Hi, dairy farms with 60 to 150 cows want fresh mixed feed several times a day without anyone on a tractor. I'd like us to build a rail-guided feed mixing robot. It fills at the bunkers, mixes and weighs a ration, drives to a group of cows and lays the feed along the fence. On the way it pushes leftover feed back up. It should also carry 70 kg of concentrate and dose it onto the feed. Expect 40 a year. Making one should cost no more than €35,000, without rail.

It has to take 3 m³, or 1,050 kg of ration at 350 kg/m³. The loading edge can't be higher than 2.35 m. Keep the robot within 3.1 m long and 2.6 m wide, including whatever runs on the rail. The floor takes 3.5 t, fully loaded. The rail over the fence is IPE 140 in 6 m bars, underside 2,140 mm above the floor, with curves down to 1.8 m radius. The barn's posts can take guiding forces, but not the weight of a full robot. Floors rise and dip by up to 35 mm against the rail. Please include one straight 6 m bar with supports and safe ends.

Travel should be at least 0.2 m/s, and I want the ration weighed to within 10 kg. Supply is 400 V three-phase, fused at 32 A, with 13.1 kW installed on the robot. It runs day and night in a wet barn, −15 to 40 °C, electrics to IP54. People and calves walk in the alley, so it must stop when it touches someone, before it pushes them.

# The design

## What the barn asks of it

I take 1,900 kg for the empty robot. With 1,050 kg of ration and a full concentrate hopper (about 80 kg) it weighs 3,030 kg, or 29.7 kN. Rolling drag is about 1 kN. The hardest moment is reversing with a full load, when all four castors swing round: 4 × 0.37 kN more, so 2.5 kN in all. Both figures are estimates to be tested.

The rail runs beside the tub, 1,350 mm from its axis. Towing off-centre twists the robot, and two trolleys 1,600 mm apart hold it straight: 2.5 × 1,350 / 1,600 = 2.1 kN sideways on each.

## Who carries, who pulls, who feeds it power

| Choice | Taken | Alternative, and why it loses |
|---|---|---|
| Weight | Four floor castors | Hung from the rail: 29.7 kN × 1.35 m = 40 kN m of twist, and the posts may not carry the weight |
| Traction | Sprung wheel under the beam | Rack: toothed bar on every metre and in every curve, paid for in each barn |
| Traction | Same | Driven floor wheels: need steering as well, on a floor covered in feed |
| Power | Enclosed conductor rail | Trailing cable: must follow curves and long routes |
| Mixing | One vertical auger | Two horizontal augers: two driven shafts, with end bearings in the feed |

## A weighed tub that holds its own torque

The tub is a cone, 1,570 mm inside at the floor and 1,794 at the rim, 1,500 high. That is 3.3 m³ gross. It stands on four 1 t shear-beam cells. The weighing board gives 10 V for 4,000 kg, so 10 kg is 25 mV.

The gearbox is bolted to the tub floor, so mixing torque stays inside the tub. On the frame, 3,900 N m would push each cell sideways with 3,900 / (4 × 0.6 m) = 1.6 kN. A lug and shoulder screw beside each cell catch the tub after 5 to 6 mm.

The 11 kW motor gives 72 N m. Through 58:1, less losses, that is about 3,900 N m at 25 rpm; the gearbox is rated for 4,500. A slip clutch limits jams to about 7,000 N m. What a given ration needs is still to be tested.

The auger sweeps 1,530 mm and narrows upward so that feed can fall back. Five saw-toothed knives cut against two counter-knives with three depth settings.

## Letting feed out in a tidy row

A slide door opens 450 mm up the wall. It weighs 25 kg. Full feed pressure on the outlet is at most 350 × 9.81 × 1.28 m × 0.27 m² = 1.2 kN, so with friction of 0.5 the lift needs about 0.85 kN. The self-locking actuator gives 2.5 kN. Opening takes 18 s.

A rubber flap and side curtains guide the feed down. They don't keep an arm out of the auger, 20 mm inside the outlet; a fixed guard must, and it may slow the feed. Whether one fits is still to be worked out: an arm reaches 850 mm (ISO 13857), and the fence stands only 1,350 − 765 = 585 from the auger. A blade under the frame has a 45° wing at each end and pushes leftovers toward the fence, with rubber strips that can be lowered as they wear. A coreless spiral doses the concentrate.

## Trolleys that pull on a smooth beam

Each trolley hangs round the lower flange on four rollers; four upright ones follow its edges. A 4 kN spring acts 310 mm from the drive plate's pivot and the wheel 175 mm from it: 4 × 310 / 175 = 7.1 kN, about 6 kN after friction.

Each gearmotor gives 140 N m on a 100 mm radius, so 1.4 kN; the pair gives 2.8 kN against 2.5 needed. Grip must be 2.5 / 12 = 0.21. The tyres are grooved to let water out.

A kingpin under each trolley turns ±30° and slides ±40 mm in the post's arm. On a 1.8 m curve, trolleys 1,600 apart turn asin(800 / 1,800) = 26°. The posts are 120 × 120 × 4 tube. Above the foot plate, 2.1 kN sideways and 1.25 kN along the beam, 1.5 m up, give about 75 MPa.

## Stopping for people and for the end of the beam

From 0.24 m/s the robot needs 24 mm for reaction and 0.24² / (2 × 1.1) = 26 mm of braking. The bumpers give 78 mm. They are as wide as the frame, 1,560 mm: 1,150 would fit between its cut corners, but leave 205 bare on each side. A wing welded to each corner backs the bumper's end. Stop buttons, bumpers and final limit switches all drop the contactors.

At each rail end come a sensor flag, then a cam that forces the limit switch open 80 mm ahead of the buffer, then the buffer. It takes 600 J; the robot brings ½ × 3,030 × 0.24² = 87 J.

## Forty a year: cut, fold, weld, buy

A €20,000 press tool would add €500 to each robot in the first year. The cost aim therefore rules out shaped castings and deep pressings. Plates are laser-cut, tubes sawn and drives bought. The rear drive uses the front one's pieces, turned over.

| Pieces | Material | Process |
|---|---|---|
| Frame, posts, supports | S355 | Sawn tube and laser-cut plate, welded, galvanised |
| Tub, hopper, cabinet, covers | 304 | Laser-cut, folded or rolled, mostly welded and pickled |
| Auger | S355 | Sawn pipe, laser-cut and pressed flights, welded, painted |
| Knives, counter-knives | 42CrMo4 | Laser-cut, hardened, ground |
| Trolley plates | S355 | Laser-cut, drilled, zinc-plated |
| Kingpins, bosses | S355 | Turned |
| Rollers, axles | C45 | Turned |
| Wear strips; flap, curtains | Natural rubber | Die-cut; laser-cut |
| Door guides | Acetal | Sawn, slotted |

Closed tubes need vent holes for the zinc bath. Kingpin bosses are bored after welding.

Bought: motors, gearboxes, clutch, actuator, castor wheels, bearings, load cells, conductor rail, buffers and switchgear.

## Cables, hoses and a dry cabinet

Cables from the trolleys enter the hollow posts through a grommet, leave through a sleeve into the frame and run on to the cabinet, clear of the weighed tub; those from the front post lie in ducts. Two hoses join the gearbox to an oil tank above its top bearing.

The cabinet loses 28 W/K. Holding 5 °C at −15 °C takes 560 W; the heater gives 600. That is too close on an estimate: the loss must be measured, and the walls insulated if it is higher.

## Putting it together and getting back in

Weld and galvanise the frame, then fit castors and cells. Bolt gearbox, motor and auger into the tub. Lower it on, then add hopper, cabinet, posts and trolleys. On site the robot rolls onto the beam's open end; cams and stops follow, and the drive springs are tightened last.

For service, three eyes lift the tub off, the auger has its own lifting bar, and the cover unscrews.

## Check against the brief

| Target | Verdict |
|---|---|
| 60 to 150 cows, several loads a day from the bunkers | Not shown: needs the ration per cow and the times for filling, mixing and the round |
| Pushing up leftovers | To be tested: travel leaves 2.8 − 1 = 1.8 kN for it, reversing only 0.3 |
| 3 m³, 1,050 kg | Met: 3.3 m³ gross, 3.2 beside the auger. Whether so full a tub spills is to be tested; the rim can rise 250 mm |
| 70 kg concentrate | To be tested: about 80 kg at 600 kg/m³ if levelled full, some 10 less as it heaps under the filling collar. Hopper end first, the spout runs 934 mm ahead of the outlet and doses under the feed; the controller must then dose on a later pass |
| Loading edge 2.35 m | Met: 2.10 m |
| 3.1 × 2.6 m | Met: 2.75 m over bumpers, 2.38 m from the tub's rim to the trolleys' outer rollers |
| 3.5 t loaded | Met: 3.03 t estimated |
| IPE 140, underside 2,140 mm; no full robot on the posts | Met while the kingpins can slide: the posts guide it, and carry the rail with its trolleys. Missed where a tilted floor uses up that slide: the robot then hangs on the rail |
| Floor ±35 mm | Met where the whole robot rises or dips level: ±40 mm; missed where the floor also tilts it: fence-side castors 35 mm up and the others 35 down, each 515 from the tub's axis, lift the arms' ends by 35 × 1,350 / 515 = 92 mm. The kingpins need more slide and room to tilt, and the trolleys another hold against tipping round the beam, which the stiff pins give now; both to be worked out for the worst floor |
| 1.8 m curves | The kingpins turn far enough. Missed in reversing with the fence inside the curve: the tub's axis runs on 2,962 mm, which takes 2.5 × 2,962 / 1,800 = 4.1 kN. The drives need more pull and grip, or must reverse on straights only. The far bumper end does 0.5 m/s there and stops in over 100 mm, so the robot must slow down |
| 0.2 m/s | Met on straights: 0.24 m/s. Missed in 1.8 m curves with the fence inside, where a stop within the bumpers' 78 mm takes less than 0.2; deeper bumpers or harder braking must make up for it |
| Weighing to 10 kg | To be tested |
| 32 A, 13.1 kW | Met: 12.9 kW of rated outputs; motors and heater draw about 25 A, before the small 24 V supplies |
| IP54, −15 to 40 °C | To be tested: mixer and travel motors, door actuator and stop buttons are rated IP55 or better, but the dosing motor, some sensors, the cabinet's sealing and summer heat are unproven; release needs their IP ratings and a cabinet trial at 40 °C |
| Stops on touch | Met straight ahead across the frame's 1,560 mm; missed at all that stands out past the frame (posts, spout and outlet hood toward the fence; tub, counter-knife and operator panel, by up to 925 − 780 = 145 mm, toward the alley), where the frame's corners and sides swing sideways in a curve, and for anything lower than the bumpers' 385 mm or leaning in over them. Contact bumpers must cover these too, with more than the 50 mm of give that a stop takes; low ones may trip on leftover feed or keep it from the blade |
| Straight 6 m bar, safe ends | Met: 3.66 m of travel between the buffers |
| €35,000, 40 a year | Not costed; smooth rail, cut plate and bought drives serve it, but quotes must show it |

What the bumpers still miss I can't accept. Two weak spots stay open too. Worn drive tyres leave about 86 % of the pressure, so grip must then be 0.24, which needs a trial on a wet beam; if they slip, the springs must press harder. Each castor wheel is rated for 1,200 kg against an average of 758, but a stiff frame on a bad floor can rest on one diagonal, with 3,030 / 2 = 1,515 on each: two castors must share a pivoting beam, or all must be stronger.

The further bumpers, the outlet guard, the castors' change and new kingpins, with trolleys to suit, aren't in the model that follows yet; all four hold up its release, and bumpers and guard must first be tried with feed.

design.py (build123d, millimetres) builds the pieces and their assembly, and ends with product, the parts list, where each made piece names the folder of its shop programs. Its other words: bodies: what moves as one, the first standing still; joins: how the copies of a body hold; joints: a tree, each at 0 in the pose drawn; stops: copies that meet at the end of a range; loops: pins that close a linkage; couples: gears, screws, belts and cables; followers: pushed along until they touch; springs: their two ends; cables: drawn only; order: each copy with the way it comes from, and how far; show: about six seconds of the product at work; stands: false if it is held, hung or bolted down; mounted: what a wall, door or bench holds; along: threaded on before the wire is fixed; limbs: a latch, tab or flap that bends as part of its piece; carries: the load of its use; yearly: how many are made in a year; spec: the ratings, loads, sizes and flows of such a product; drives: what moves each axis; tools: tool points with their payload; unit: two parts of one bought reducer or screw. Part 1 of 6:

FILE: design.py
"""Rail-guided feed mixing robot, 3 m3: a weighed tub with a vertical auger on a castor frame, towed by two trolleys on a beam.

The tub's axis is the origin, +x points to the feed fence, y runs along the beam, and the hopper end faces -y.
"""

from math import atan2, cos, degrees, hypot, pi, radians, sin, sqrt, tan

from build123d import *


# Frame
FRONT, HALF_WIDTH, CORNER = -1150, 780, 165
REAR = 1400
MIDDLE = (FRONT + REAR) / 2
FRAME_Z, TUBE_H, TUBE_W, TUBE_WALL = 360, 180, 80, 4
FRAME_TOP = FRAME_Z + TUBE_H
MEMBER_X = 380  # two long members carry the tub
DECK_T, DECK_INSET, FRONT_DECK_END, REAR_DECK_END = 4, 8, -720, 900
DECK_TOP = FRAME_TOP + DECK_T
DECK_WINDOW = (-320, 320, 980, 1280, 30)  # no water stands under the cabinet's floor
DRAIN, WELD_PLAY = 14, 0.3  # holes for the zinc bath, and the play of pieces that are welded into each other
ZINC_VENT, ZINC_VENT_IN = 25, 20  # the frame's tubes fill and vent through holes low and high at each end
EDGE_L, EDGE_H, EDGE_DEEP, EDGE_Z, EDGE_SCREWS, EDGE_CABLE_X = 2 * HALF_WIDTH, 50, 100, 410, (1180, 68), 150  # the bumpers are as wide as the frame
DUCT, DUCT_L, DUCT_YS = (60, 30, 2), 240, (-480, -160, 160, 480)  # they keep the cables off the weighed tub
SIDE_DUCT_X, SIDE_DUCT_Z = HALF_WIDTH - TUBE_W - DUCT[0] / 2, FRAME_Z + TUBE_H / 2  # behind the fence side's tube, out of the cows' reach
RIVET_NUT_HOLE, RIVET_NUT_HEAD = 9, 1.5

# Skirt and feed pusher
SKIRT_END_X, SKIRT_LOW, SKIRT_T, SKIRT_R = 225, 20, 2, 120
HANGER_INSET, HANGER_T, HANGER_H = 13, 6, 30
CLAMP_L, CLAMP_H, CLAMP_T, CLAMP_HOLES = 755, 26, 3, (-345, -115, 115, 345)
CLAMP_Z = FRAME_Z - HANGER_H / 2
PUSHER_X, PUSHER_Y, PUSHER_T, PUSHER_LOW = 750, 725, 5, 70  # its flat side
PUSHER_SWEEP = PUSHER_X - SKIRT_END_X - 7
PUSHER_RETURN, PUSHER_RIB_W, PUSHER_RIB_T = 120, 110, 6  # a fold behind the skirt and a rib under the long member brace each wing
WEAR_L, WEAR_H, WEAR_T, WEAR_LOW, WEAR_BOLT_Z, WEAR_HOLES = 700, 140, 10, 10, 105, (-300, 0, 300)
WEAR_CLAMP_T, WEAR_SETTING = 4, 20  # slots let the strips down as they wear

# Castors
# On crowned tyres each takes 0.37 kN of pull to swing round when the loaded robot reverses.
CASTOR_X, CASTOR_Y, TRAIL = 515, 620, 100
WHEEL_D, WHEEL_W, WHEEL_HUB, WHEEL_BORE, WHEEL_TYRE, WHEEL_CROWN = 250, 60, 70, 25, 13, 4
FORK_GAP, LEG_T, BRIDGE_Z, BRIDGE_T = 70.6, 10, 266, 15
HUB_D, HUB_Z, HUB_H, HUB_SEAT = 110, 290, 150, 32
TAPER_BORE, TAPER_OD, TAPER_T = 40, 80, 19.75  # bearing 30208
CASTOR_FLANGE_Z, CASTOR_FLANGE_T, CASTOR_PLATE_T, CASTOR_BOLTS = 365, 15, 20, 130

# Tub
FLOOR_Z, FLOOR_T, FLOOR_R = 600, 10, 800
RIM_Z, LOW_R, TOP_R, SHELL_T = 2100, 788, 900, 3
LEAN = degrees(atan2(TOP_R - LOW_R, RIM_Z - FLOOR_Z))
SLANT = hypot(TOP_R - LOW_R, RIM_Z - FLOOR_Z)
RIM_W, RIM_H = 25, 12
RIB_X, RIB_L, RIB_H, RIB_T = 250, 1400, 100, 12
CELL_X, CELL_Y, CELL_SIDE, CELL_BOLTS = 297, 520, 32, (76, 102)  # 1 t shear beams
FOOT_T, MOUNT_H, SHELF_T = 15, 30, 20
FOOT_Z = FLOOR_Z - FLOOR_T - RIB_H - FOOT_T
CELL_Z = FOOT_Z - MOUNT_H - CELL_SIDE
DOUBLER_T, DOUBLER_L, DOUBLER_Y = 8, 250, 510  # they spread the cells' load to the corners of the long members
DOUBLER_X = MEMBER_X - TUBE_W / 2 - DOUBLER_T
SHOULDER_D, SHOULDER_THREAD = 16, 18  # shoulder screws ISO 7379, M12
CHECK_Y, CHECK_T, CHECK_GAP, CHECK_SHOULDER = 590, 15, 5, 30  # beside each cell a lug catches the tub if it drops, lifts or shifts by the gap
EYE_ANGLES, EYE_T = (60, 180, 300), 10  # lifting eyes inside the rim
COUNTER_ANGLE, COUNTER_LOW, COUNTER_HIGH, COUNTER_GAP, COUNTER_T = -30, 196, 584, 12, 6  # the cheeks are welded 0.5 wider, and drawn as the bolts pull them in
COUNTER_SLOT = (0.5, 225, 550)  # half its angle, and its ends up the wall
COUNTER_PIVOT, COUNTER_LOCK, COUNTER_STEP = (45, 520), (90, 295), 8
COUNTER_EDGE, COUNTER_BEVEL, COUNTER_LAND = ((15, 548), (-60, 262)), 25, 1  # ground from both sides

# Discharge door
OUTLET = (21.5, 0, 450)  # half its angle, and its ends up the wall
CHEEK_Y, CHEEK_T, CHEEK_OUT, CHEEK_L = 312, 4, 25, 1000
GUIDE_Y, GUIDE_W, GUIDE_T, GUIDE_SLOT, GUIDE_DEEP = 330, 50, 25, 8, 18
GUIDE_L, GUIDE_BOLT_Y, GUIDE_BOLTS = 990, 365, (60, 353, 647, 940)
DOOR_W, DOOR_H, DOOR_T, DOOR_LIFT = 690, 760, 6, 450  # its top edge never comes down past the hood's roof
DOOR_OUT = CHEEK_OUT + (GUIDE_T - DOOR_T) / 2
SILL_X, SILL_W = 834, 770
RAM_OUT, RAM_LOW, RAM_SHUT, RAM_EYE, TAB_T = 85, 230, 620, 28, 6
RAM_HIGH = RAM_LOW + RAM_SHUT + DOOR_LIFT
# A roof covers the door's closing edge. From it hang a rubber flap and two curtains, which guide the feed down and end 200 above the pusher.
# The feed swings the flap out: at 18 degrees, which takes 10 N, the way down is as wide as the outlet.
HOOD_X, HOOD_Y, HOOD_LOW, HOOD_UP, HOOD_T, HOOD_SLOT, HOOD_LEG = 1004, 338, 1285, 745, 2, 46, 92
FLAP_T, FLAP_LOW, FLAP_TOP, FLAP_SCREW_Z, FLAP_SWING = 6, 560, 1320, 1303, 30
CURTAIN_CLAMP_AT, CURTAIN_CLAMP_L, CURTAIN_HOLES = (75, 365), 640, (-270, -90, 90, 270)
HOOD_OUT = CHEEK_OUT + GUIDE_T

# Auger and its drive
CORE_D, CORE_WALL, CORE_Z, CORE_H, CORE_SLOPE = 355.6, 8, 615, 985, 15
PITCH, FLIGHT_T, FLIGHT_SEAM, FLIGHT_END = 450, 10, 350, 690
FLIGHT_R, FLIGHT_TAPER, SWEEP_R = 620, 180, 765
KNIFE_ANGLES, KNIFE_T, KNIFE_SCREW, KNIFE_SINK, KNIFE_HOLES = (170, 290, 410, 530, 650), 8, 12, 26.9, (-70, 0, 70)
KNIFE_SEAT, KNIFE_SEAT_T, KNIFE_SEAT_IN = (184, 44), 15, 55
KNIFE_EDGE, KNIFE_BEVEL, KNIFE_LAND, KNIFE_TEETH, KNIFE_GULLET = ((-100, -45), (190, -155)), 30, 0.4, 9, 8
CAP_RING_T, CAP_T, CAP_SCREWS = 8, 4, 156
DRIVE_Z, DRIVE_RING_D, DRIVE_RING_T, DRIVE_PCD, DRIVE_PILOT, DRIVE_BOLTS = 1150, 350, 20, 190, 140, 10  # the ring lies between two lengths of pipe, and is welded from outside
SEAT_D, SEAT_T, GEAR_SPIGOT, GEAR_PCD, GEAR_BOLTS, GEAR_FLANGE_T = 380, 20, 250, 296, 10, 25
GEAR_FACE_Z = FLOOR_Z - FLOOR_T - SEAT_T
MIXER_RATIO, MOTOR_Y, MOTOR_Z = 58, 260, 340
MOTOR_FLANGE, MOTOR_FLANGE_T, MOTOR_PCD, MOTOR_SPIGOT, MOTOR_SHAFT, MOTOR_SHAFT_L = 350, 18, 300, 250, 42, 110  # IEC 160 B5
MOTOR_D, MOTOR_L = 315, 500
CLUTCH_D, CLUTCH_FROM, CLUTCH_TO, CLUTCH_BORE = 120, 10, 152, 38  # it slips at 130 N m, which is 7000 N m at the auger
TANK_ANGLE, TANK_OUT, TANK_LOW, TANK_D, TANK_H = 135, 125, 620, 110, 200  # the gearbox's oil stands in it, above the top bearing
TANK_BOLTS = ((40, 670), (40, 770))

# Posts and arms
POST_Y, POST, POST_WALL, POST_LOW, POST_TOP = 800, 120, 4, 335, 1895
PAD_T, POST_PLATE_T, PAD_L, PAD_H, PAD_BOLTS = 20, 12, 220, 160, (170, 100)
POST_PLATE_RISE, POST_PLATE_TIP = 100, 132  # the plate tapers up the post, so that its welds end well above the bolts
POST_X = HALF_WIDTH + PAD_T + POST_PLATE_T
HEAD_T, HEAD_W, HEAD_TOP, HEAD_KNEE, HEAD_LOW = 8, 130, 1890, 1680, 1585
ARM, ARM_Z, ARM_OVER = 100, 1790, 50
BOSS_D, BOSS_H, KINGPIN_D, FLOAT, SWIVEL = 70, 140, 40, 40, 30
# Two greased bronze bushes, 98 apart, take 10 and 7.6 kN when the loaded robot reverses, 14 MPa at most; each lies behind a circlip and a seal
BUSH_D, BUSH_L, BUSH_FLANGE_D, BUSH_FLANGE_T, BUSH_PRESS = 44, 20, 53, 2, 0.06
POCKET_D, POCKET_DEEP, PIN_SEAL_T, POCKET_GROOVE_D, POCKET_GROOVE_W, POCKET_CLIP_T = 55, 13, 7, 58, 2.15, 2  # for a circlip DIN 472 55 x 2
KINGPIN_PLAY, KINGPIN_COLLAR_D, GREASE_GUN_D = 0.16, 62, 26  # the play leaves room for the chrome
KINGPIN_FILLET = 4  # under the collar, where the pin bends most; the wipers sit down on their circlips to make room for it
STOP_Z, STOP_BOX_H, STOP_SCREWS = 1365, 53, (40, 90)
# The cables enter the post through its cap, run down inside it, and pass through a sleeve into the frame
CAP_GROMMET_D, CAP_PORTS = 64, ((14, 22), (-7, 15), (-21, 8))  # place and diameter
SLEEVE_D, SLEEVE_WALL, SLEEVE_HOLE, SLEEVE_OVER, SLEEVE_SEALANT = 48.3, 1.9, 49, 2, 0.15

# Rail
BEAM_X, BEAM_Z, BEAM_FROM, BEAM_TO = 1350, 2140, -3500, 2500  # one 6 m bar of the barn's rail
BEAM_H, BEAM_W, BEAM_WEB, BEAM_FLANGE = 140, 73, 4.7, 6.9  # IPE 140
SUPPORT_YS = tuple(range(-3400, 2201, 1400))
COLUMN_X, COLUMN_D, COLUMN_WALL, COLUMN_TOP, COLUMN_FOOT_T, BRACKET_T, CLIP_X = 1570, 139.7, 3, 2480, 15, 12, 50
LINE_X, LINE_Z, LINE_W, LINE_H = 995, 2410, 54, 88  # enclosed conductor rail
ANCHOR_SUPPORT, ANCHOR_SCREW_Z = 2, -6  # it is clamped at the middle support, and slides in the other hangers as it warms
LINE_JOINT_Y, LINE_JOINT_L = 0, 90  # a cap covers the joint of its two lengths, which are drawn as one
GALLOWS, GALLOWS_TOP, GALLOWS_OVER, LIGHT_WALL = 40, 2575, 30, 3
# Each end of the run has a flag, then a cam that trips the final limit switch, then a buffer for the trolley's block
FLAG_AHEAD, FLAG_Z, FLAG_T, FLAG_SCREWS = 230, 70, 4, (-16, 16)  # the flag lies above the rollers' axles and under the cam
# The cam has forced the switch open 80 before the buffer, and holds it so through the buffer's stroke
CAM_Z, CAM_T, CAM_OUT, CAM_FROM, CAM_TO, CAM_RAMP, CAM_NOSE, CAM_BOLTS = 85, 15, 38, -45, 115, 30, 8, (-15, 105)
BUFFER_D, BUFFER_H, BUFFER_STUD, BUFFER_PAD, BUFFER_PAD_T = 80, 120, 35, 90, 12
END_STOP_T, END_STOP_W, END_STOP_IN, END_STOP_BOLTS = 10, 80, 120, ((-20, 42), (-98, 78))

# Trolley, measured from the middle of the beam's underside
TROLLEY_L, TROLLEY_W, TROLLEY_T, TROLLEY_TOP, TROLLEY_LOW = 420, 120, 10, 95, -235
BLOCK_L, BLOCK_T, BLOCK_BOLTS = 260, 25, (-80, -42, 42, 80)
SHIM_T = 1  # none to three a side set the followers' gauge to 72 to 78, for the beam's flange of 72 to 77
BLOCK_W = TROLLEY_W - 2 * SHIM_T
ROLLER_D, ROLLER_W, ROLLER_X, ROLLER_Y, AXLE_HOLE = 70, 32, 12, 130, 12.3
ROLLER_Z = BEAM_FLANGE + ROLLER_D / 2
BALL_BORE, BALL_OD, BALL_W = 15, 35, 11  # bearing 6202
PULSE_HOLES, PULSE_HOLE_D, PULSE_R, PULSE_GAP = 6, 10, 26.5, 1.5  # a sensor counts the holes of one roller, so that wheel slip is seen
# Four more such rollers stand upright and follow the flange's edges, close enough to the middle for curves of 1.6 m
# A side force of 2.1 kN at reversal presses them on with 400 MPa, and 0.85 kN in travel with 255; the flange first yields at 590.
FOLLOWER_PLAY, FOLLOWER_Y, FOLLOWER_Z, FOLLOWER_LUG_T, FOLLOWER_LUG = 0.5, 66, -8, 10, (36, 82)
FOLLOWER_X = BEAM_W / 2 + FOLLOWER_PLAY + ROLLER_D / 2
FOLLOWER_SLOT, FOLLOWER_SLOT_LOW, CHEEK_MIDDLE_TOP = 74, -45, 62  # each stands in a slot of the cheek, which its lug bridges
DRIVE_D, DRIVE_W, DRIVE_SHAFT, END_WASHER_T = 200, 50, 30, 5
DRIVE_JOURNAL, JOURNAL_HOLE = 40, 55  # the gearmotor's shaft carries the wheel overhung, and swings in a hole of the cheek
DRIVE_GROOVES, DRIVE_GROOVE = (-8.5, 8.5), 3  # they let the water out from under the tyre
DRIVE_AXLE_Z = 0.5 - DRIVE_D / 2  # the spring flattens the tyre on the beam by 0.5
SWING_T, SWING_RANGE, PIVOT_HOLE = 12, 1.5, 16.1  # the plate that carries the gearmotor
SWING_SHOULDER, SWING_WASHER_T = 16, 1.5  # it slides between PTFE-faced washers, with 1 of play for the plate's tolerance
SWING_X = -TROLLEY_W / 2 - TROLLEY_T - (SWING_SHOULDER + SWING_T) / 2
SWING_PINS = ((-175, -45), (175, -45), (0, -197))  # the first is the pivot
GEAR_SCREWS = (120, 124)
# After friction, the spring's 4 kN press the wheel on with 6 kN. Drag and swinging castors ask for 2.5 kN, which the two wheels give down to a grip of 0.21
SPRING_X, SPRING_Y, SPRING_Z, SPRING_D, SPRING_WIRE, SPRING_L, SPRING_FREE, SPRING_COILS = -120, 135, -145, 60, 10, 126, 165, 8
SPRING_GAP, SPRING_LUG_T, SPRING_SEAT_T = 196, 15, 4  # with its nut run down the spring goes in between the lugs slack; it is tightened on the rail
SPRING_SEAT_BORE = 14.5  # the nut bears all round it, and the bolt has room for the swing
TOW, TOW_Z, TOW_X, TOW_TOP, TOW_BOLTS = 40, 35, LINE_X - BEAM_X, 250, (210, 235)
SENSOR_Y, SENSOR_Z, SENSOR_L = 185, 60, 42
# The final limit switch, EN 50047, lies on the tow arm; its contacts open at 30 degrees and are forced open at 45
LIMIT_X, LIMIT_L, LIMIT_W, LIMIT_H, LIMIT_GLAND, LIMIT_SCREWS = -90, 85, 31, 30, 20, ((-25, -10), (-25, 10))
LEVER_R, LEVER_ROLLER_D, LEVER_SWING = 65, 19, 70
LEAD_CLIP_X, LEAD_CLIP_Y, LEAD_CLIP_D, LEAD_CLIP_T, LEAD_CLIP_SCREW = -250, -7, 12, 2.3, 13.5  # it holds the three sensors' leads, clear of beam and buffer

# Concentrate hopper, its cover and the dosing screw
HOPPER_W, HOPPER_TOP, HOPPER_T, WALL_T, HOPPER_BACK = 770, 2075, 2, 3, -800
FRONT_LEAN, BACK_LEAN = 7.5, 2.2
DOSE_Y, DOSE_Z, DOSE_D, ELBOW_X, SPOUT_L, STAY_X = -934, 740, 76, 850, 140, 645
SPIRAL_D, SPIRAL_CORE, SPIRAL_PITCH, SPIRAL_TURNS, ARBOR_L = 60, 40, 50, 23, 90
DOSE_SCREWS, DOSE_SHAFT, SET_SCREW_Z = (104, 60), 14, 12
COVER_W, COVER_TOP, COVER_T, COVER_RETURN, COVER_RAIL = 800, 1235, 2, 26, (8, 30)
LEDGE_SCREWS, RAIL_SCREWS, LEDGE_SCREW_Z, RAIL_SCREW_Z = (-350, -117, 117, 350), (-355, 0, 355), 1217, 1095
COVER_FOOT_X, COVER_FOOT_ZS, COVER_FOOT_BOLT_Y = 243, (578, 632), -1050
COVER_TAB_L, COVER_TAB_Z, COVER_TAB_SCREWS = 60, 604, (335, 370)  # two small screws hold each lower corner
VENT_ZS, VENT_L = (677, 699), 690
HOPPER_BOLT_X, HOPPER_BOLT_YS, LUG_T = 445, (-1030, -850), 6
GUARD_X, GUARD_LOW, GUARD_KNEE, GUARD_TOP, GUARD_FROM, GUARD_TO = -545, 612, 928, 1022, -1120, -820
GUARD_SCREWS = [(-1080, GUARD_TOP + 22), (-860, GUARD_TOP + 22)]
COLLAR_X, COLLAR_D, COLLAR_H = 150, 114.3, 45  # the filling station's spout drops the concentrate in here
LEVEL_AT, LEVEL_SOCKET_L = (-952, 960), 20  # the sensor that calls for more lies under the guard

# Cabinet at the far end
CAB_BACK, CAB_FACE, CAB_HALF, CAB_CORNER, CAB_TOP, CAB_T, ROOF_H = 930, 1390, 770, 160, 1920, 2, 80
CAB_DOOR_W, CAB_DOOR_H, CAB_DOOR_Z, CAB_DOOR_DEEP, CAB_LAP = 890, 1285, 1247, 18, 22
HINGE_X, HINGE_Y, HINGE_ZS = CAB_DOOR_W / 2 + 9, CAB_FACE + 9, (800, 1700)
LOCK_X, LOCK_ZS = -395, (800, 1675)
SEAL_INSET, SEAL_W, SEAL_T, SEAL_R, LIP_T, LIP_H, LIP_GAP = 12.5, 15, 6, 18, 3, 12, 1  # the lip sinks a third of the way into the foam
CAB_BOLT_X, CAB_BOLT_YS, CAB_FOOT_T = 670, (990, 1180), 8
PLATE_RAIL = (16, 30)
PLATE_Y, PLATE_T, PLATE_W, PLATE_LOW, PLATE_TOP, PLATE_RAIL_X = CAB_BACK + PLATE_RAIL[1], 5, 800, 700, 1850, 375
PLATE_FACE = PLATE_Y + PLATE_T
DIN_ZS, DIN_L, DIN_SCREWS = (830, 1200), 700, (-335, 0, 335)
MIXER_INVERTER, TRAVEL_INVERTERS, RESISTORS = (240, 1590), ((40, 1690), (-60, 1690)), ((-300, 1640), (-200, 1640))
BOARD_AT, BOARD_SIZE, BOARD_HOLES, STANDOFF_H = (-230, 1000), (120, 80), (110, 70), 10
BOARD_TERMINALS, BOARD_TERMINAL_Y = (-36, -12, 12, 36), 33  # load cells on one edge, supply and output on the other
ENTRY_Z, POWER_ENTRY_X, SIGNAL_ENTRY_X, ENTRY_SCREWS = 572, 215, -160, (290, 30)
POWER_PORTS = ((-100, 22), (-50, 22), (0, 15), (50, 15), (100, 22), (124, 5))  # place and diameter
SIGNAL_PORTS = tuple((-120 + 24 * k, 8) for k in range(11))
FAN_AT, VENT_AT, FAN_SCREWS = (590, 850), (-590, 1700), 140
HEATER_AT, HEATER, HEATER_SCREWS = (-590, 850), (100, 165, 128), (70, 120)  # the cabinet loses 28 W/K, so its 600 W hold 5 C at -15
BEACON_AT, AERIAL_AT, ISOLATOR_AT, RESET_AT, CAB_STOP_AT = (-600, 1150), (480, 1150), (1000, 1230), (1090, 1230), (1180, 1230)
OVERRIDE_AT, OVERRIDE_TURN = (1090, 1140), 45
PANEL_AT, PANEL_W, PANEL_H, PANEL_DEEP, PANEL_SCREWS = (1080, 1550), 220, 440, 70, (110, 340)

UP, DOWN, RIGHT, LEFT, AFT, FORE = (0, 0, 1), (0, 0, -1), (1, 0, 0), (-1, 0, 0), (0, 1, 0), (0, -1, 0)
SIDES = (-1, 1)
ON_BASE = (Align.CENTER, Align.CENTER, Align.MIN)
THREAD_PITCH = {3: 0.5, 4: 0.7, 5: 0.8, 6: 1, 8: 1.25, 10: 1.5, 12: 1.75, 16: 2, 20: 2.5, 24: 3}
CLEAR = {3: 3.4, 4: 4.5, 5: 5.5, 6: 6.6, 8: 9, 10: 11, 12: 13.5, 16: 17.5, 20: 21}
CLINCH_HOLE = {4: 5.4, 6: 8.7}


# Sketching aids


def at(x, y, z, way=UP):
    """A place whose own z points along way."""
    return Plane((x, y, z), x_dir=(0, 1, 0) if abs(way[0]) > 0.9 else Vector(0, 0, 1).cross(Vector(way)) if way[0] else (1, 0, 0), z_dir=way).location


def grid(width, height):
    return [(a * width / 2, b * height / 2) for a in SIDES for b in SIDES]


def ring_of(count, circle, start=0):
    return [(circle / 2 * cos(radians(start + 360 * k / count)), circle / 2 * sin(radians(start + 360 * k / count))) for k in range(count)]


def outline(points, chamfer=False):
    """A face inside the points; a third number rounds that corner, or chamfers it."""
    corners = []
    for k, point in enumerate(points):
        here, size = Vector(point[:2]), point[2] if len(point) > 2 else 0
        back, on = ((Vector(points[j % len(points)][:2]) - here).normalized() for j in (k - 1, k + 1))
        half = radians(back.get_angle(on)) / 2
        reach = size if chamfer or not size else size / tan(half)
        crown = here + (back + on).normalized() * (size / sin(half) - size) if size and not chamfer else None
        corners.append((here + back * reach, crown, here + on * reach))
    edges = []
    for (start, crown, end), following in zip(corners, corners[1:] + corners[:1]):
        if (end - start).length > 1e-6:
            edges.append(Edge.make_line(start, end) if crown is None else Edge.make_three_point_arc(start, crown, end))
        if (following[0] - end).length > 1e-6:
            edges.append(Edge.make_line(end, following[0]))
    face = Face(Wire(edges))
    return face if face.normal_at().Z > 0 else -face


def panel(x0, x1, y0, y1, r=0):
    return outline([(x0, y0, r), (x1, y0, r), (x1, y1, r), (x0, y1, r)])


def folded(middle, t, r=None):
    """The section of a sheet that follows the middle line, bent with the inside radius r."""
    r, line = r or 1.25 * t, [Vector(p) for p in middle]
    ways = [(b - a).normalized() for a, b in zip(line, line[1:])]
    skins = {side: [] for side in SIDES}
    for point, before, after in zip(line, ways[:1] + ways, ways + ways[-1:]):
        across, turn = Vector(-(before + after).Y, (before + after).X) / (1 + before.dot(after)), before.cross(after).Z
        for side in SIDES:
            spot = point + across * (side * t / 2)
            skins[side].append((spot.X, spot.Y, 0 if abs(turn) < 1e-9 else r if turn * side > 0 else r + t))
    return outline(skins[-1] + skins[1][::-1])


def box_section(w, h, wall):
    return Face(panel(-w / 2, w / 2, -h / 2, h / 2, 2 * wall).outer_wire(), [panel(wall - w / 2, w / 2 - wall, wall - h / 2, h / 2 - wall, wall).outer_wire()])


def pipe_section(d, wall):
    return Face(Wire.make_circle(d / 2), [Wire.make_circle(d / 2 - wall)])


def flange(a, b, t, angle, length, flare=(0, 0)):
    """A bend and its flange, folded down from the edge a to b of a plate that lies to the left, under z = 0."""
    a, b, r, turn = Vector(a), Vector(b), 1.25 * t, radians(angle)
    along, span = (b - a).normalized(), (b - a).length
    out, centre = along.cross(Vector(UP)), a - Vector(0, 0, r + t)
    bend = Solid.revolve(Face(Wire.make_polygon([a, b, b - Vector(0, 0, t), a - Vector(0, 0, t)])), angle, Axis(centre, along))
    normal, down = out * sin(turn) + Vector(UP) * cos(turn), out * cos(turn) - Vector(UP) * sin(turn)
    root = centre + normal * (r + t)
    leaf = Face(Wire.make_polygon([root, root + along * span, root + along * (span + flare[1]) + down * length, root - along * flare[0] + down * length]))
    return [bend, Solid.extrude(leaf, normal * -t)]


def holes(d, places, depth=30):
    """Holes that reach depth to both sides of each place."""
    with Locations(*places):
        Cylinder(d / 2, 2 * depth, mode=Mode.SUBTRACT)


def blind_threads(d, places, depth):
    holes(d, places, depth)
    holes(round(d - THREAD_PITCH[d] + 0.01, 1), places, depth + 2 * THREAD_PITCH[d])


def cut_ends(points, plane, reach=400):
    """Saws a bar to the outline drawn on the plane."""
    extrude(plane * outline(points), reach, both=True, mode=Mode.INTERSECT)


def spin(points):
    """Turns the half section (radius, height, chamfer) about z."""
    revolve(Plane.XZ * outline(points, chamfer=True), Axis.Z)


def block(x0, x1, y0, y1, z0, z1, r=0, mode=Mode.ADD):
    extrude(Plane.XY.offset(z0) * panel(x0, x1, y0, y1, r), z1 - z0, mode=mode)


def rod(d, place, length, mode=Mode.ADD):
    with Locations(place):
        Cylinder(d / 2, length, align=ON_BASE, mode=mode)


def hexagon(flats, z0, z1):
    extrude(Plane.XY.offset(z0) * outline(ring_of(6, flats / cos(pi / 6))), z1 - z0)


def wall_r(z):
    """Outside radius of the tub at that height."""
    return LOW_R + (z - FLOOR_Z) * tan(radians(LEAN))


# Frame: welded from hollow section and hot-dip galvanised


def frame_bar(length):
    """A bar of the outer ring, mitred at both ends, with its outer face on y = 0."""
    extrude(Plane.YZ * Pos(TUBE_W / 2, TUBE_H / 2) * box_section(TUBE_W, TUBE_H, TUBE_WALL), length / 2 + 10, both=True)
    short = tan(radians(22.5))
    cut_ends([(-length / 2 - short, -1), (length / 2 + short, -1), (length / 2 - (TUBE_W + 1) * short, TUBE_W + 1), ((TUBE_W + 1) * short - length / 2, TUBE_W + 1)], Plane.XY)
    holes(ZINC_VENT, [(side * (length / 2 - TUBE_W / 2 * short - 1.5 * ZINC_VENT_IN), TUBE_W / 2, 0) for side in SIDES], 10)
    holes(ZINC_VENT, [at(side * (length / 2 - TUBE_W * short - ZINC_VENT), TUBE_W, TUBE_H - ZINC_VENT_IN - 2, AFT) for side in SIDES], 10)


def make_end_tube():
    with BuildPart() as part:
        frame_bar(2 * (HALF_WIDTH - CORNER))
        holes(RIVET_NUT_HOLE, [at(x, 0, EDGE_Z - FRAME_Z + z, FORE) for x, z in grid(*EDGE_SCREWS)], 8)
        holes(DRAIN, [at(EDGE_CABLE_X, y, EDGE_Z - FRAME_Z, FORE) for y in (0, TUBE_W)], 10)  # safety edge's lead
    return part.part


def make_corner_tube():
    with BuildPart() as part:
        frame_bar(CORNER * sqrt(2))
    return part.part


def make_bumper_wing():
    half = CORNER / sqrt(2)  # it fills the cut corner, and backs the bumper's end
    with BuildPart() as part:
        extrude(outline([(10 - half, 0), (10 - half, -10), (0, -half, 10), (half - 10, -10), (half - 10, 0)]), 4, both=True)
    return part.part


def make_side_tube():
    with BuildPart() as part:
        frame_bar(REAR - FRONT - 2 * CORNER)
    return part.part


def make_fence_side_tube():
    with BuildPart() as part:
        frame_bar(REAR - FRONT - 2 * CORNER)
        holes(SLEEVE_HOLE, [at(side * POST_Y - MIDDLE, TUBE_W / 2, TUBE_H / 2, AFT) for side in SIDES], TUBE_W)
    return part.part


def make_long_member():
    half = (REAR - FRONT) / 2 - TUBE_W
    with BuildPart() as part:
        extrude(Plane.XZ * box_section(TUBE_W, TUBE_H, TUBE_WALL), half, both=True)
        holes(ZINC_VENT, [(0, side * (half - ZINC_VENT_IN), -TUBE_H / 2) for side in SIDES], 10)
        holes(ZINC_VENT, [at(0, side * (half - ZINC_VENT_IN), TUBE_H / 2 - ZINC_VENT_IN - 2, RIGHT) for side in SIDES], TUBE_W)
    return part.part


def make_cable_duct():
    with BuildPart() as part:
        extrude(Plane.XZ * box_section(*DUCT), DUCT_L / 2, both=True)
    return part.part


def deck(end, inner, d, bolts):
    """A deck plate from the frame's end to the line inner, with holes for what stands on it."""
    way, x = (1 if end > inner else -1), HALF_WIDTH - DECK_INSET
    tip, cut = end - way * DECK_INSET, CORNER - DECK_INSET * (2 - sqrt(2))
    extrude(outline([(-x, inner, 4), (x, inner, 4), (x, tip - way * cut), (x - cut, tip), (cut - x, tip), (-x, tip - way * cut)]), DECK_T)
    holes(d, bolts)


HOPPER_BOLTS = [(side * HOPPER_BOLT_X, y) for side in SIDES for y in HOPPER_BOLT_YS]
STAY_BOLTS = [(STAY_X - 35, DOSE_Y + side * 30) for side in SIDES]
COVER_FOOT_BOLTS = [(side * COVER_FOOT_X, COVER_FOOT_BOLT_Y) for side in SIDES]
CAB_BOLTS = [(side * CAB_BOLT_X, y) for side in SIDES for y in CAB_BOLT_YS]
DECK_BOLTS = HOPPER_BOLTS + STAY_BOLTS + COVER_FOOT_BOLTS
DOSE_LEAD = (-520, -860)  # where the dosing motor's lead goes down


def make_front_deck():
    with BuildPart() as part:
        deck(FRONT, FRONT_DECK_END, CLEAR[8], DECK_BOLTS)
        holes(DRAIN, [DOSE_LEAD])
    return part.part


def make_rear_deck():
    with BuildPart() as part:
        deck(REAR, REAR_DECK_END, CLEAR[10], CAB_BOLTS)
        extrude(panel(*DECK_WINDOW), DECK_T, mode=Mode.SUBTRACT)
    return part.part


def make_castor_plate():
    with BuildPart() as part:
        extrude(panel(MEMBER_X + TUBE_W / 2 - CASTOR_X, HALF_WIDTH - TUBE_W - CASTOR_X, -100, 100), CASTOR_PLATE_T)
        holes(HUB_D + 2, [(0, 0)])
        holes(CLEAR[12], grid(CASTOR_BOLTS, CASTOR_BOLTS))
    return part.part


def make_doubler():
    half = TUBE_H / 2 - 2 * TUBE_WALL
    with BuildPart() as part:
        extrude(panel(-DOUBLER_L / 2, DOUBLER_L / 2, -half, half, 12), DOUBLER_T / 2, both=True)
        holes(DRAIN, [(0, 0)])  # vents the overlap in the zinc bath
    return part.part


def shelf(reach, half, t):
    """A plate that stands out from a doubler, past the line of the cells."""
    extrude(outline([(-reach, -half, 8), (DOUBLER_X - CELL_X, -half), (DOUBLER_X - CELL_X, half), (-reach, half, 8)]), t)


def make_cell_shelf():
    with BuildPart() as part:
        shelf(40, 35, SHELF_T)
        holes(12, [(0, side * (CELL_BOLTS[1] - CELL_BOLTS[0]) / 2) for side in SIDES])
    return part.part


def make_check_lug():
    with BuildPart() as part:
        shelf(30, 30, CHECK_T)
        holes(SHOULDER_D + 2 * CHECK_GAP, [(0, 0)])
    return part.part


def make_post_pad():
    with BuildPart() as part:
        extrude(panel(-PAD_L / 2, PAD_L / 2, -PAD_H / 2, PAD_H / 2, 10), PAD_T)
        holes(16, grid(*PAD_BOLTS))
        holes(SLEEVE_D + 2 * SLEEVE_SEALANT, [(0, 0)])
    return part.part


# Skirt and feed pusher


def skirt_line(inset):
    """Half the skirt's way round the frame, from its free end to the middle of the long side."""
    x, y, cut = inset - HALF_WIDTH, FRONT - MIDDLE + inset, CORNER - inset * (2 - sqrt(2))
    return [(SKIRT_END_X, y), (x + cut, y), (x, y + cut), (x, 0)]


def clamp_places(inset):
    """The middles of the four clamp strips, about the frame's middle."""
    x, y = SKIRT_END_X - 10 - CLAMP_L / 2, MIDDLE - FRONT - inset
    return [at(x, -y, 0, FORE), at(inset - HALF_WIDTH, -520, 0, LEFT), at(inset - HALF_WIDTH, 520, 0, LEFT), at(x, y, 0, AFT)]


SKIRT_INSET = HANGER_INSET - HANGER_T / 2 - SKIRT_T


def make_skirt_hanger():
    with BuildPart() as part:
        extrude(folded(skirt_line(HANGER_INSET), HANGER_T, SKIRT_R - HANGER_T), HANGER_H / 2, both=True)
        holes(6, [place * Pos(x, 0) for place in clamp_places(HANGER_INSET)[:2] for x in CLAMP_HOLES], 8)
    return part.part


def make_skirt():
    half = skirt_line(SKIRT_INSET + SKIRT_T / 2)[:-1]
    with BuildPart() as part:
        extrude(Plane.XY.offset(SKIRT_LOW - CLAMP_Z) * folded(half + [(x, -y) for x, y in half[::-1]], SKIRT_T, SKIRT_R + 0.5), FRAME_Z - 2 - SKIRT_LOW)
        holes(CLEAR[6], [place * Pos(x, 0) for place in clamp_places(SKIRT_INSET) for x in CLAMP_HOLES], 8)
    return part.part


def make_skirt_clamp():
    with BuildPart() as part:
        extrude(panel(-CLAMP_L / 2, CLAMP_L / 2, -CLAMP_H / 2, CLAMP_H / 2, 3), CLAMP_T)
        holes(CLEAR[6], [(x, 0) for x in CLAMP_HOLES])
    return part.part


def wear_places():
    """The middles of the four wear strips' rows of studs, on the pusher's outer face."""
    x, y, lean = PUSHER_X - PUSHER_SWEEP / 2, PUSHER_Y + PUSHER_SWEEP / 2, sqrt(0.5)
    spots = [(x, -y, (lean, -lean, 0)), (PUSHER_X, -PUSHER_Y / 2 + 5, RIGHT), (PUSHER_X, PUSHER_Y / 2 - 5, RIGHT), (x, y, (lean, lean, 0))]
    return [at(x, y, WEAR_BOLT_Z, way) * Pos(0, 0, PUSHER_T / 2) for x, y, way in spots]


def make_pusher_blade():
    tip_x, tip_y = PUSHER_X - PUSHER_SWEEP, -PUSHER_Y - PUSHER_SWEEP
    half = [(tip_x - PUSHER_RETURN, tip_y), (tip_x, tip_y), (PUSHER_X, -PUSHER_Y)]
    with BuildPart() as part:
        extrude(Plane.XY.offset(PUSHER_LOW) * folded(half + [(x, -y) for x, y in half[::-1]], PUSHER_T, 1.6 * PUSHER_T), FRAME_Z - PUSHER_LOW)
    return part.part


def pusher_rib_place(side):
    """Square to the wing, where that passes under the long member."""
    x = MEMBER_X + TUBE_W / 2
    return at(x, MIDDLE + side * (PUSHER_Y + PUSHER_X - x), FRAME_Z, (-side * sqrt(0.5), sqrt(0.5), 0)) * Pos(PUSHER_T / 2, 0)


def make_pusher_rib():
    low = PUSHER_LOW + 10 - FRAME_Z
    with BuildPart() as part:
        extrude(outline([(0, 0), (0, low), (15, low), (PUSHER_RIB_W, -15), (PUSHER_RIB_W, 0)]), PUSHER_RIB_T / 2, both=True)
    return part.part


def make_wear_strip():
    with BuildPart() as part:
        extrude(panel(-WEAR_L / 2, WEAR_L / 2, WEAR_LOW - WEAR_BOLT_Z, WEAR_LOW + WEAR_H - WEAR_BOLT_Z, 3), WEAR_T)
        with BuildSketch(), Locations(*[(x, WEAR_SETTING / 2) for x in WEAR_HOLES]):
            SlotCenterToCenter(WEAR_SETTING, CLEAR[10], rotation=90)
        extrude(amount=WEAR_T, mode=Mode.SUBTRACT)
    return part.part


def make_wear_clamp():
    with BuildPart() as part:
        extrude(panel(-WEAR_L / 2, WEAR_L / 2, -20, 20, 4), WEAR_CLAMP_T)
        holes(CLEAR[8] + 1, [(x, 0) for x in WEAR_HOLES])
    return part.part


# Castor: a welded fork on two taper roller bearings

SPINDLE_COLLAR = HUB_Z + HUB_SEAT - TAPER_T - BRIDGE_Z - BRIDGE_T
SPINDLE_NECK = HUB_Z + HUB_H - HUB_SEAT + TAPER_T - BRIDGE_Z - BRIDGE_T


def make_castor_hub():
    seat, top = TAPER_OD / 2 - 0.04, HUB_H - HUB_SEAT  # press seats for bearings 30208, seal and cap
    with BuildPart() as part:
        spin([(seat, 0, 1), (HUB_D / 2, 0, 1), (HUB_D / 2, HUB_H, 1), (seat, HUB_H, 1), (seat, top), (35, top), (35, HUB_SEAT), (seat, HUB_SEAT)])
    return part.part


def make_castor_flange():
    with BuildPart() as part:
        extrude(panel(-88, 88, -88, 88, 15), CASTOR_FLANGE_T)
        holes(HUB_D + WELD_PLAY, [(0, 0)])
        holes(12, grid(CASTOR_BOLTS, CASTOR_BOLTS))
    return part.part


def make_castor_spindle():
    r, neck, top = TAPER_BORE / 2, SPINDLE_NECK - 2, SPINDLE_NECK + 38
    with BuildPart() as part:
        spin([(0, 3 - BRIDGE_T), (r, 3 - BRIDGE_T, 1), (r, 0), (30, 0, 0.5), (30, SPINDLE_COLLAR, 2), (r, SPINDLE_COLLAR), (r, neck, 1), (9.8, neck), (9.8, neck + 6), (12, neck + 6), (12, top, 2), (0, top)])
    return part.part


def make_fork_bridge():
    half = WHEEL_HUB / 2 + LEG_T + 8
    with BuildPart() as part:
        extrude(panel(-half, half, -60, TRAIL + 40, 12), BRIDGE_T)
        holes(TAPER_BORE + WELD_PLAY, [(0, 0)])
    return part.part


def make_fork_leg():
    top = BRIDGE_Z - WHEEL_D / 2
    with BuildPart() as part:
        extrude(outline([(-TRAIL - 50, top), (-22, -30, 25), (30, -30, 25), (30, top)]), LEG_T)
        holes(CLEAR[20], [(0, 0)])
    return part.part


def make_axle_sleeve():
    with BuildPart() as part:
        spin([(10.25, 0), (WHEEL_BORE / 2 - 0.02, 0, 0.5), (WHEEL_BORE / 2 - 0.02, FORK_GAP - 0.2, 0.5), (10.25, FORK_GAP - 0.2)])
    return part.part


def make_thrust_washer():
    with BuildPart() as part:
        extrude(pipe_section(66, 20.5), 6)
    return part.part


# Tub: two rolled half cones on a flat floor


def shell_sector(half_angle, low, high, grow=0):
    """The wall between two distances up its slope, half_angle to each side of +x."""
    slope = Plane.XZ * Pos(LOW_R, 0) * Rot(0, 0, -LEAN)
    return Solid.revolve(Rot(0, 0, -half_angle) * (slope * panel(-SHELL_T - grow, grow, low, high)), 2 * half_angle, Axis.Z)


def make_plain_shell():
    with BuildPart() as part:
        add(shell_sector(90, 0, SLANT))
        add(shell_sector(*COUNTER_SLOT, 2), rotation=(0, 0, COUNTER_ANGLE), mode=Mode.SUBTRACT)
    return part.part


def make_outlet_shell():
    with BuildPart() as part:
        add(shell_sector(90, 0, SLANT))
        add(shell_sector(*COUNTER_SLOT, 2), rotation=(0, 0, COUNTER_ANGLE), mode=Mode.SUBTRACT)
        add(shell_sector(OUTLET[0], -10, OUTLET[2], 2), mode=Mode.SUBTRACT)
    return part.part


def make_rim():
    with BuildPart() as part:
        revolve(Plane.XZ * panel(TOP_R, TOP_R + RIM_W, -RIM_H, 0), Axis.Z)
    return part.part


def make_tub_floor():
    with BuildPart() as part:
        with BuildSketch():
            Circle(FLOOR_R)
            add(panel(0, SILL_X, -SILL_W / 2, SILL_W / 2, 15))
        extrude(amount=FLOOR_T)
        holes(GEAR_SPIGOT + 4, [(0, 0)])
        holes(CLEAR[16], ring_of(GEAR_BOLTS, GEAR_PCD))
    return part.part


def make_gearbox_seat():
    with BuildPart() as part:
        extrude(pipe_section(SEAT_D, (SEAT_D - GEAR_SPIGOT - 0.6) / 2), SEAT_T)
        holes(CLEAR[16], ring_of(GEAR_BOLTS, GEAR_PCD))
    return part.part


def make_floor_rib():
    half = RIB_L / 2
    with BuildPart() as part:
        extrude(outline([(-half, 0), (-half, -25, 10), (100 - half, -RIB_H, 20), (half - 100, -RIB_H, 20), (half, -25, 10), (half, 0)]), RIB_T / 2, both=True)
    return part.part


def make_tub_foot():
    with BuildPart() as part:
        extrude(panel(RIB_X - CELL_X - 20, DOUBLER_X - CELL_X - CHECK_GAP, -60, CHECK_Y - CELL_Y + 30, 10), FOOT_T / 2, both=True)
        holes(12, [(0, 0), (0, CHECK_Y - CELL_Y)])
    return part.part


# Fittings of the wall, counter-knives and door. Their x stands out from the wall, their y runs up its slope.


def make_lifting_eye():
    top, tip = SLANT - 10, -SHELL_T - 70
    with BuildPart() as part:
        extrude(outline([(-SHELL_T, top - 160), (-SHELL_T, top), (tip, top, 30), (tip, top - 70, 30)]), EYE_T / 2, both=True)
        holes(30, [(tip + 33, top - 35)])
    return part.part


def make_tank_bracket():
    (out, low), (_, high) = TANK_BOLTS
    with BuildPart() as part:
        extrude(outline([(0, low - 40), (out + 18, low - 20, 10), (out + 18, high + 20, 10), (0, high + 40)]), TAB_T / 2, both=True)
        holes(8, TANK_BOLTS)
    return part.part


def make_counter_cheek():
    with BuildPart() as part:
        extrude(outline([(0, COUNTER_LOW), (95, COUNTER_LOW, 12), (135, 330, 30), (135, 500, 20), (60, 555, 20), (60, COUNTER_HIGH), (0, COUNTER_HIGH)]), COUNTER_T)
        holes(CLEAR[16], [COUNTER_PIVOT, COUNTER_LOCK])
    return part.part


def make_counter_cap():
    with BuildPart() as part:
        extrude(outline([(0, -55), (50, -55, 12), (50, 55, 12), (0, 55)]), COUNTER_T)
    return part.part


def counter_knife_blank():
    arm = Vector(COUNTER_LOCK) - Vector(COUNTER_PIVOT)
    with BuildSketch(mode=Mode.PRIVATE) as blank:
        add(outline([COUNTER_EDGE[1] + (6,), (122, 262, 12), (152, 325, 12), (70, 548, 20), COUNTER_EDGE[0] + (20,)]))
        with Locations(COUNTER_PIVOT, *[Vector(COUNTER_PIVOT) + arm.rotate(Axis.Z, k * COUNTER_STEP) for k in (-1, 0, 1)]):  # three depths
            Circle(CLEAR[16] / 2, mode=Mode.SUBTRACT)
    return blank.face()


def make_counter_knife():
    heel, tip = (Vector(p) for p in COUNTER_EDGE)
    edge, rise = Plane(heel, x_dir=tip - heel, z_dir=UP), tan(radians(COUNTER_BEVEL))
    with BuildPart() as part:
        extrude(counter_knife_blank(), COUNTER_GAP / 2, both=True)
        for side in SIDES:
            bevel = Pos(0, side * COUNTER_LAND / 2) * outline([(-0.5, -side * rise / 2), (COUNTER_GAP / rise, side * COUNTER_GAP), (-0.5, side * COUNTER_GAP)])
            extrude(edge.location * (Plane.YZ * bevel), 400, both=True, mode=Mode.SUBTRACT)
    return part.part


def wall_out(y, up):
    """How far the wall stands out of its tangent plane, y to the side and up the slope; it is negative."""
    out = 0
    for _ in range(4):
        z = FLOOR_Z + up * cos(radians(LEAN)) - out * sin(radians(LEAN))
        out = (sqrt(wall_r(z) ** 2 - y * y) - wall_r(z)) * cos(radians(LEAN))
    return out


def cheek(side):
    """An angle that squares the round wall off to the door's plane; z runs up the slope."""
    y, rise = side * (CHEEK_Y + CHEEK_T / 2), tan(radians(LEAN))
    low, high = wall_out(CHEEK_Y, -5) + WELD_PLAY / 2, wall_out(CHEEK_Y, CHEEK_L) + WELD_PLAY / 2
    extrude(Plane.XY.offset(-20) * folded([(-80, y), (CHEEK_OUT - CHEEK_T / 2, y), (CHEEK_OUT - CHEEK_T / 2, side * (GUIDE_Y + GUIDE_W + 3))], CHEEK_T), CHEEK_L + 20)
    foot, bend = CHEEK_OUT * rise + 0.1, CHEEK_OUT - 3 * CHEEK_T
    cut_ends([(low, low * rise + 0.1), (bend, foot), (50, foot), (50, CHEEK_L), (high, CHEEK_L)], Plane.XZ, 500)
    holes(CLEAR[8], [at(CHEEK_OUT, side * GUIDE_BOLT_Y, z, RIGHT) for z in GUIDE_BOLTS], 8)


def make_front_cheek():
    with BuildPart() as part:
        cheek(-1)
    return part.part


def make_rear_cheek():
    with BuildPart() as part:
        cheek(1)
    return part.part


def make_lintel():
    with BuildPart() as part:
        with BuildSketch():
            with BuildLine():
                ends = [(wall_out(CHEEK_Y, OUTLET[2]) + WELD_PLAY / 2, side * CHEEK_Y) for side in SIDES]
                ThreePointArc(ends[0], (WELD_PLAY / 2, 0), ends[1])
                Polyline(ends[1], (DOOR_OUT - 2, CHEEK_Y), (DOOR_OUT - 2, -CHEEK_Y), ends[0])
            make_face()
        extrude(amount=CHEEK_T, dir=UP)
    return part.part


def make_door_guide():
    half = GUIDE_L / 2  # the slot faces +z
    with BuildPart() as part:
        block(-half, half, -GUIDE_T / 2, GUIDE_T / 2, -GUIDE_W, 0)
        block(-half, half, -GUIDE_SLOT / 2, GUIDE_SLOT / 2, -GUIDE_DEEP, 0, mode=Mode.SUBTRACT)
        holes(CLEAR[8], [at(z - CHEEK_L / 2, 0, GUIDE_Y - GUIDE_BOLT_Y, AFT) for z in GUIDE_BOLTS])
    return part.part


def make_door():
    with BuildPart() as part:
        extrude(panel(-DOOR_W / 2, DOOR_W / 2, 0, DOOR_H, 6), DOOR_T)
    return part.part


def make_door_lug():
    foot, eye = DOOR_OUT + DOOR_T, RAM_EYE / 2
    with BuildPart() as part:
        extrude(outline([(foot, 40), (foot + 10, 40), (RAM_OUT + eye, RAM_LOW - 30, 20), (RAM_OUT + eye, RAM_LOW + eye, eye), (foot, RAM_LOW + eye)]), TAB_T / 2, both=True)
        holes(CLEAR[12], [(RAM_OUT, RAM_LOW)])
    return part.part


def make_actuator_bracket():
    eye, top = RAM_EYE / 2, SLANT - 25
    with BuildPart() as part:
        extrude(outline([(0, RAM_HIGH - 160), (12, RAM_HIGH - 160), (35, RAM_HIGH - eye, 10), (RAM_OUT + eye, RAM_HIGH - eye, eye), (RAM_OUT + eye, RAM_HIGH + 30, 20), (12, top), (0, top)]), TAB_T / 2, both=True)
        holes(CLEAR[12], [(RAM_OUT, RAM_HIGH)])
    return part.part


def by_wall(x, z):
    """That place as its distance out from the wall, and up the slope."""
    return tuple(Vector(x - LOW_R, z - FLOOR_Z).rotate(Axis.Z, LEAN))[:2]


def hood_line(inset):
    """The hood's section: its roof is square to the wall, its front plumb."""
    top, low = HOOD_UP - inset, by_wall(HOOD_X - inset, HOOD_LOW)
    return (HOOD_OUT, top), (low[0] - (top - low[1]) * tan(radians(LEAN)), top), low


def curtain_places():
    """The middles of the three clamp strips on the hood's outside: the front side's, the rear side's and the lip's."""
    (out, up), (lip_out, lip_up) = CURTAIN_CLAMP_AT, by_wall(HOOD_X, FLAP_SCREW_Z)
    return [Plane((out, side * HOOD_Y, up), x_dir=UP, z_dir=(0, side, 0)).location for side in SIDES] + [Pos(lip_out, 0, lip_up) * Rot(0, -LEAN, 0) * at(0, 0, 0, RIGHT)]


def make_outlet_hood():
    with BuildPart() as part:
        extrude(Plane.XZ * folded(hood_line(HOOD_T / 2), HOOD_T), HOOD_Y, both=True)
        with BuildSketch(Plane.XY.offset(HOOD_UP)), Locations((HOOD_OUT, 0)):
            SlotCenterToCenter(2 * (RAM_OUT - HOOD_OUT), HOOD_SLOT)  # for the actuator's tube
        extrude(amount=-HOOD_T, mode=Mode.SUBTRACT)
        holes(CLINCH_HOLE[6], [curtain_places()[2] * Pos(x, 0) for x in CURTAIN_HOLES], 5)
    return part.part

def hood_side(side):
    """Its flange goes under the door guide's bolts; its leg carries a curtain, and widens under the roof."""
    y, foot, root = side * (HOOD_Y - HOOD_T / 2), (CHEEK_L - GUIDE_L) / 2, HOOD_OUT + 2.25 * HOOD_T
    (_, top), knee, low = hood_line(HOOD_T)
    extrude(Plane.XZ.offset(-y) * outline([(root, top), knee + (1.25 * HOOD_T,), low, (HOOD_LEG, low[1] - low[0] + HOOD_LEG, 20), (HOOD_LEG, foot, 10), (root, foot)]), HOOD_T / 2, both=True)
    extrude(Plane.XY.offset(foot) * folded([(root + 10, y), (HOOD_OUT + HOOD_T / 2, y), (HOOD_OUT + HOOD_T / 2, side * (GUIDE_Y + GUIDE_W))], HOOD_T), top - foot)
    holes(CLEAR[8] + 1, [at(HOOD_OUT, side * GUIDE_BOLT_Y, up, RIGHT) for up in GUIDE_BOLTS if up < HOOD_UP], 8)
    holes(CLINCH_HOLE[6], [curtain_places()[side > 0] * Pos(x, 0) for x in CURTAIN_HOLES], 5)


def make_front_hood_side():
    with BuildPart() as part:
        hood_side(-1)
    return part.part


def make_rear_hood_side():
    with BuildPart() as part:
        hood_side(1)
    return part.part


def make_outlet_flap():
    half = HOOD_Y + FLAP_T + 2
    with BuildPart() as part:
        extrude(Plane.YZ.offset(HOOD_X) * panel(-half, half, FLAP_LOW, FLAP_TOP, 8), FLAP_T)
        holes(CLEAR[6], [at(HOOD_X, y, FLAP_SCREW_Z, RIGHT) for y in CURTAIN_HOLES])
    return part.part


def make_side_curtain():
    (out, up), back = CURTAIN_CLAMP_AT, HOOD_OUT + 8
    low, top = (by_wall(HOOD_X - 2, z) for z in (FLAP_LOW, FLAP_TOP))
    with BuildPart() as part:
        extrude(outline([(back, low[1], 8), low + (8,), top + (8,), (back, top[1], 8)]), FLAP_T / 2, both=True)
        holes(CLEAR[6], [(out, up + x) for x in CURTAIN_HOLES])
    return part.part


def make_curtain_clamp():
    with BuildPart() as part:
        extrude(panel(-CURTAIN_CLAMP_L / 2, CURTAIN_CLAMP_L / 2, -CLAMP_H / 2, CLAMP_H / 2, 3), CLAMP_T)
        holes(CLEAR[6], [(x, 0) for x in CURTAIN_HOLES])
    return part.part


# Auger: a right-hand helix that turns clockwise when seen from above
# The flights are pulled along the pipe until their eyes close on it, and then welded.

RISE = PITCH / 2 / pi


def flight_r(angle):
    """The flight narrows upward; its leading end reaches out to sweep the floor."""
    sweep = cos(pi / 2 * min(max((angle - 30) / 110, 0), 1)) ** 2
    return FLIGHT_R - FLIGHT_TAPER * angle / FLIGHT_END + (SWEEP_R - FLIGHT_R) * sweep


def flight_point(r, angle, top=False):
    return Vector(r * cos(radians(angle)), r * sin(radians(angle)), RISE * radians(angle) + top * FLIGHT_T * hypot(1, RISE / r))


def flight(start, end):
    sections, inner = [], (CORE_D + WELD_PLAY) / 2
    for angle in range(start, end + 1, 10):
        radii = [inner + (flight_r(angle) - inner) * (k / 5) ** 1.5 for k in range(6)]
        gap = degrees(0.095) * (angle == FLIGHT_SEAM) * (1 if angle == start else -1)  # root gap of the butt weld
        a, b = (flight_point(r, angle + gap / r) for r in (radii[0], radii[-1]))
        top = [flight_point(r, angle + gap / r, True) for r in radii[::-1]]
        sections.append(Wire([Edge.make_line(a, b), Edge.make_line(b, top[0]), Edge.make_spline(top, parameters=list(range(6))), Edge.make_line(top[-1], a)]))
    return Solid.make_loft(sections)


def make_lower_flight():
    with BuildPart() as part:
        add(flight(0, FLIGHT_SEAM))
    return part.part


def make_upper_flight():
    with BuildPart() as part:
        add(flight(FLIGHT_SEAM, FLIGHT_END))
    return part.part


def knife_place(angle):
    """On the flight's rim, x along its rise; lifted until the seat's corners clear the flight's twist."""
    r = flight_r(angle) - KNIFE_SEAT_IN
    place = Pos(flight_point(r, angle, True)) * Rot(0, 0, angle + 90) * Rot(0, -degrees(atan2(RISE, r)), 0)
    corners = [(Rot(0, 0, -angle) * place * Pos(x, y)).position for x, y in grid(*KNIFE_SEAT)]
    return Pos(0, 0, max(flight_point(hypot(p.X, p.Y), angle + degrees(atan2(p.Y, p.X)), True).Z - p.Z for p in corners) - 0.05) * place
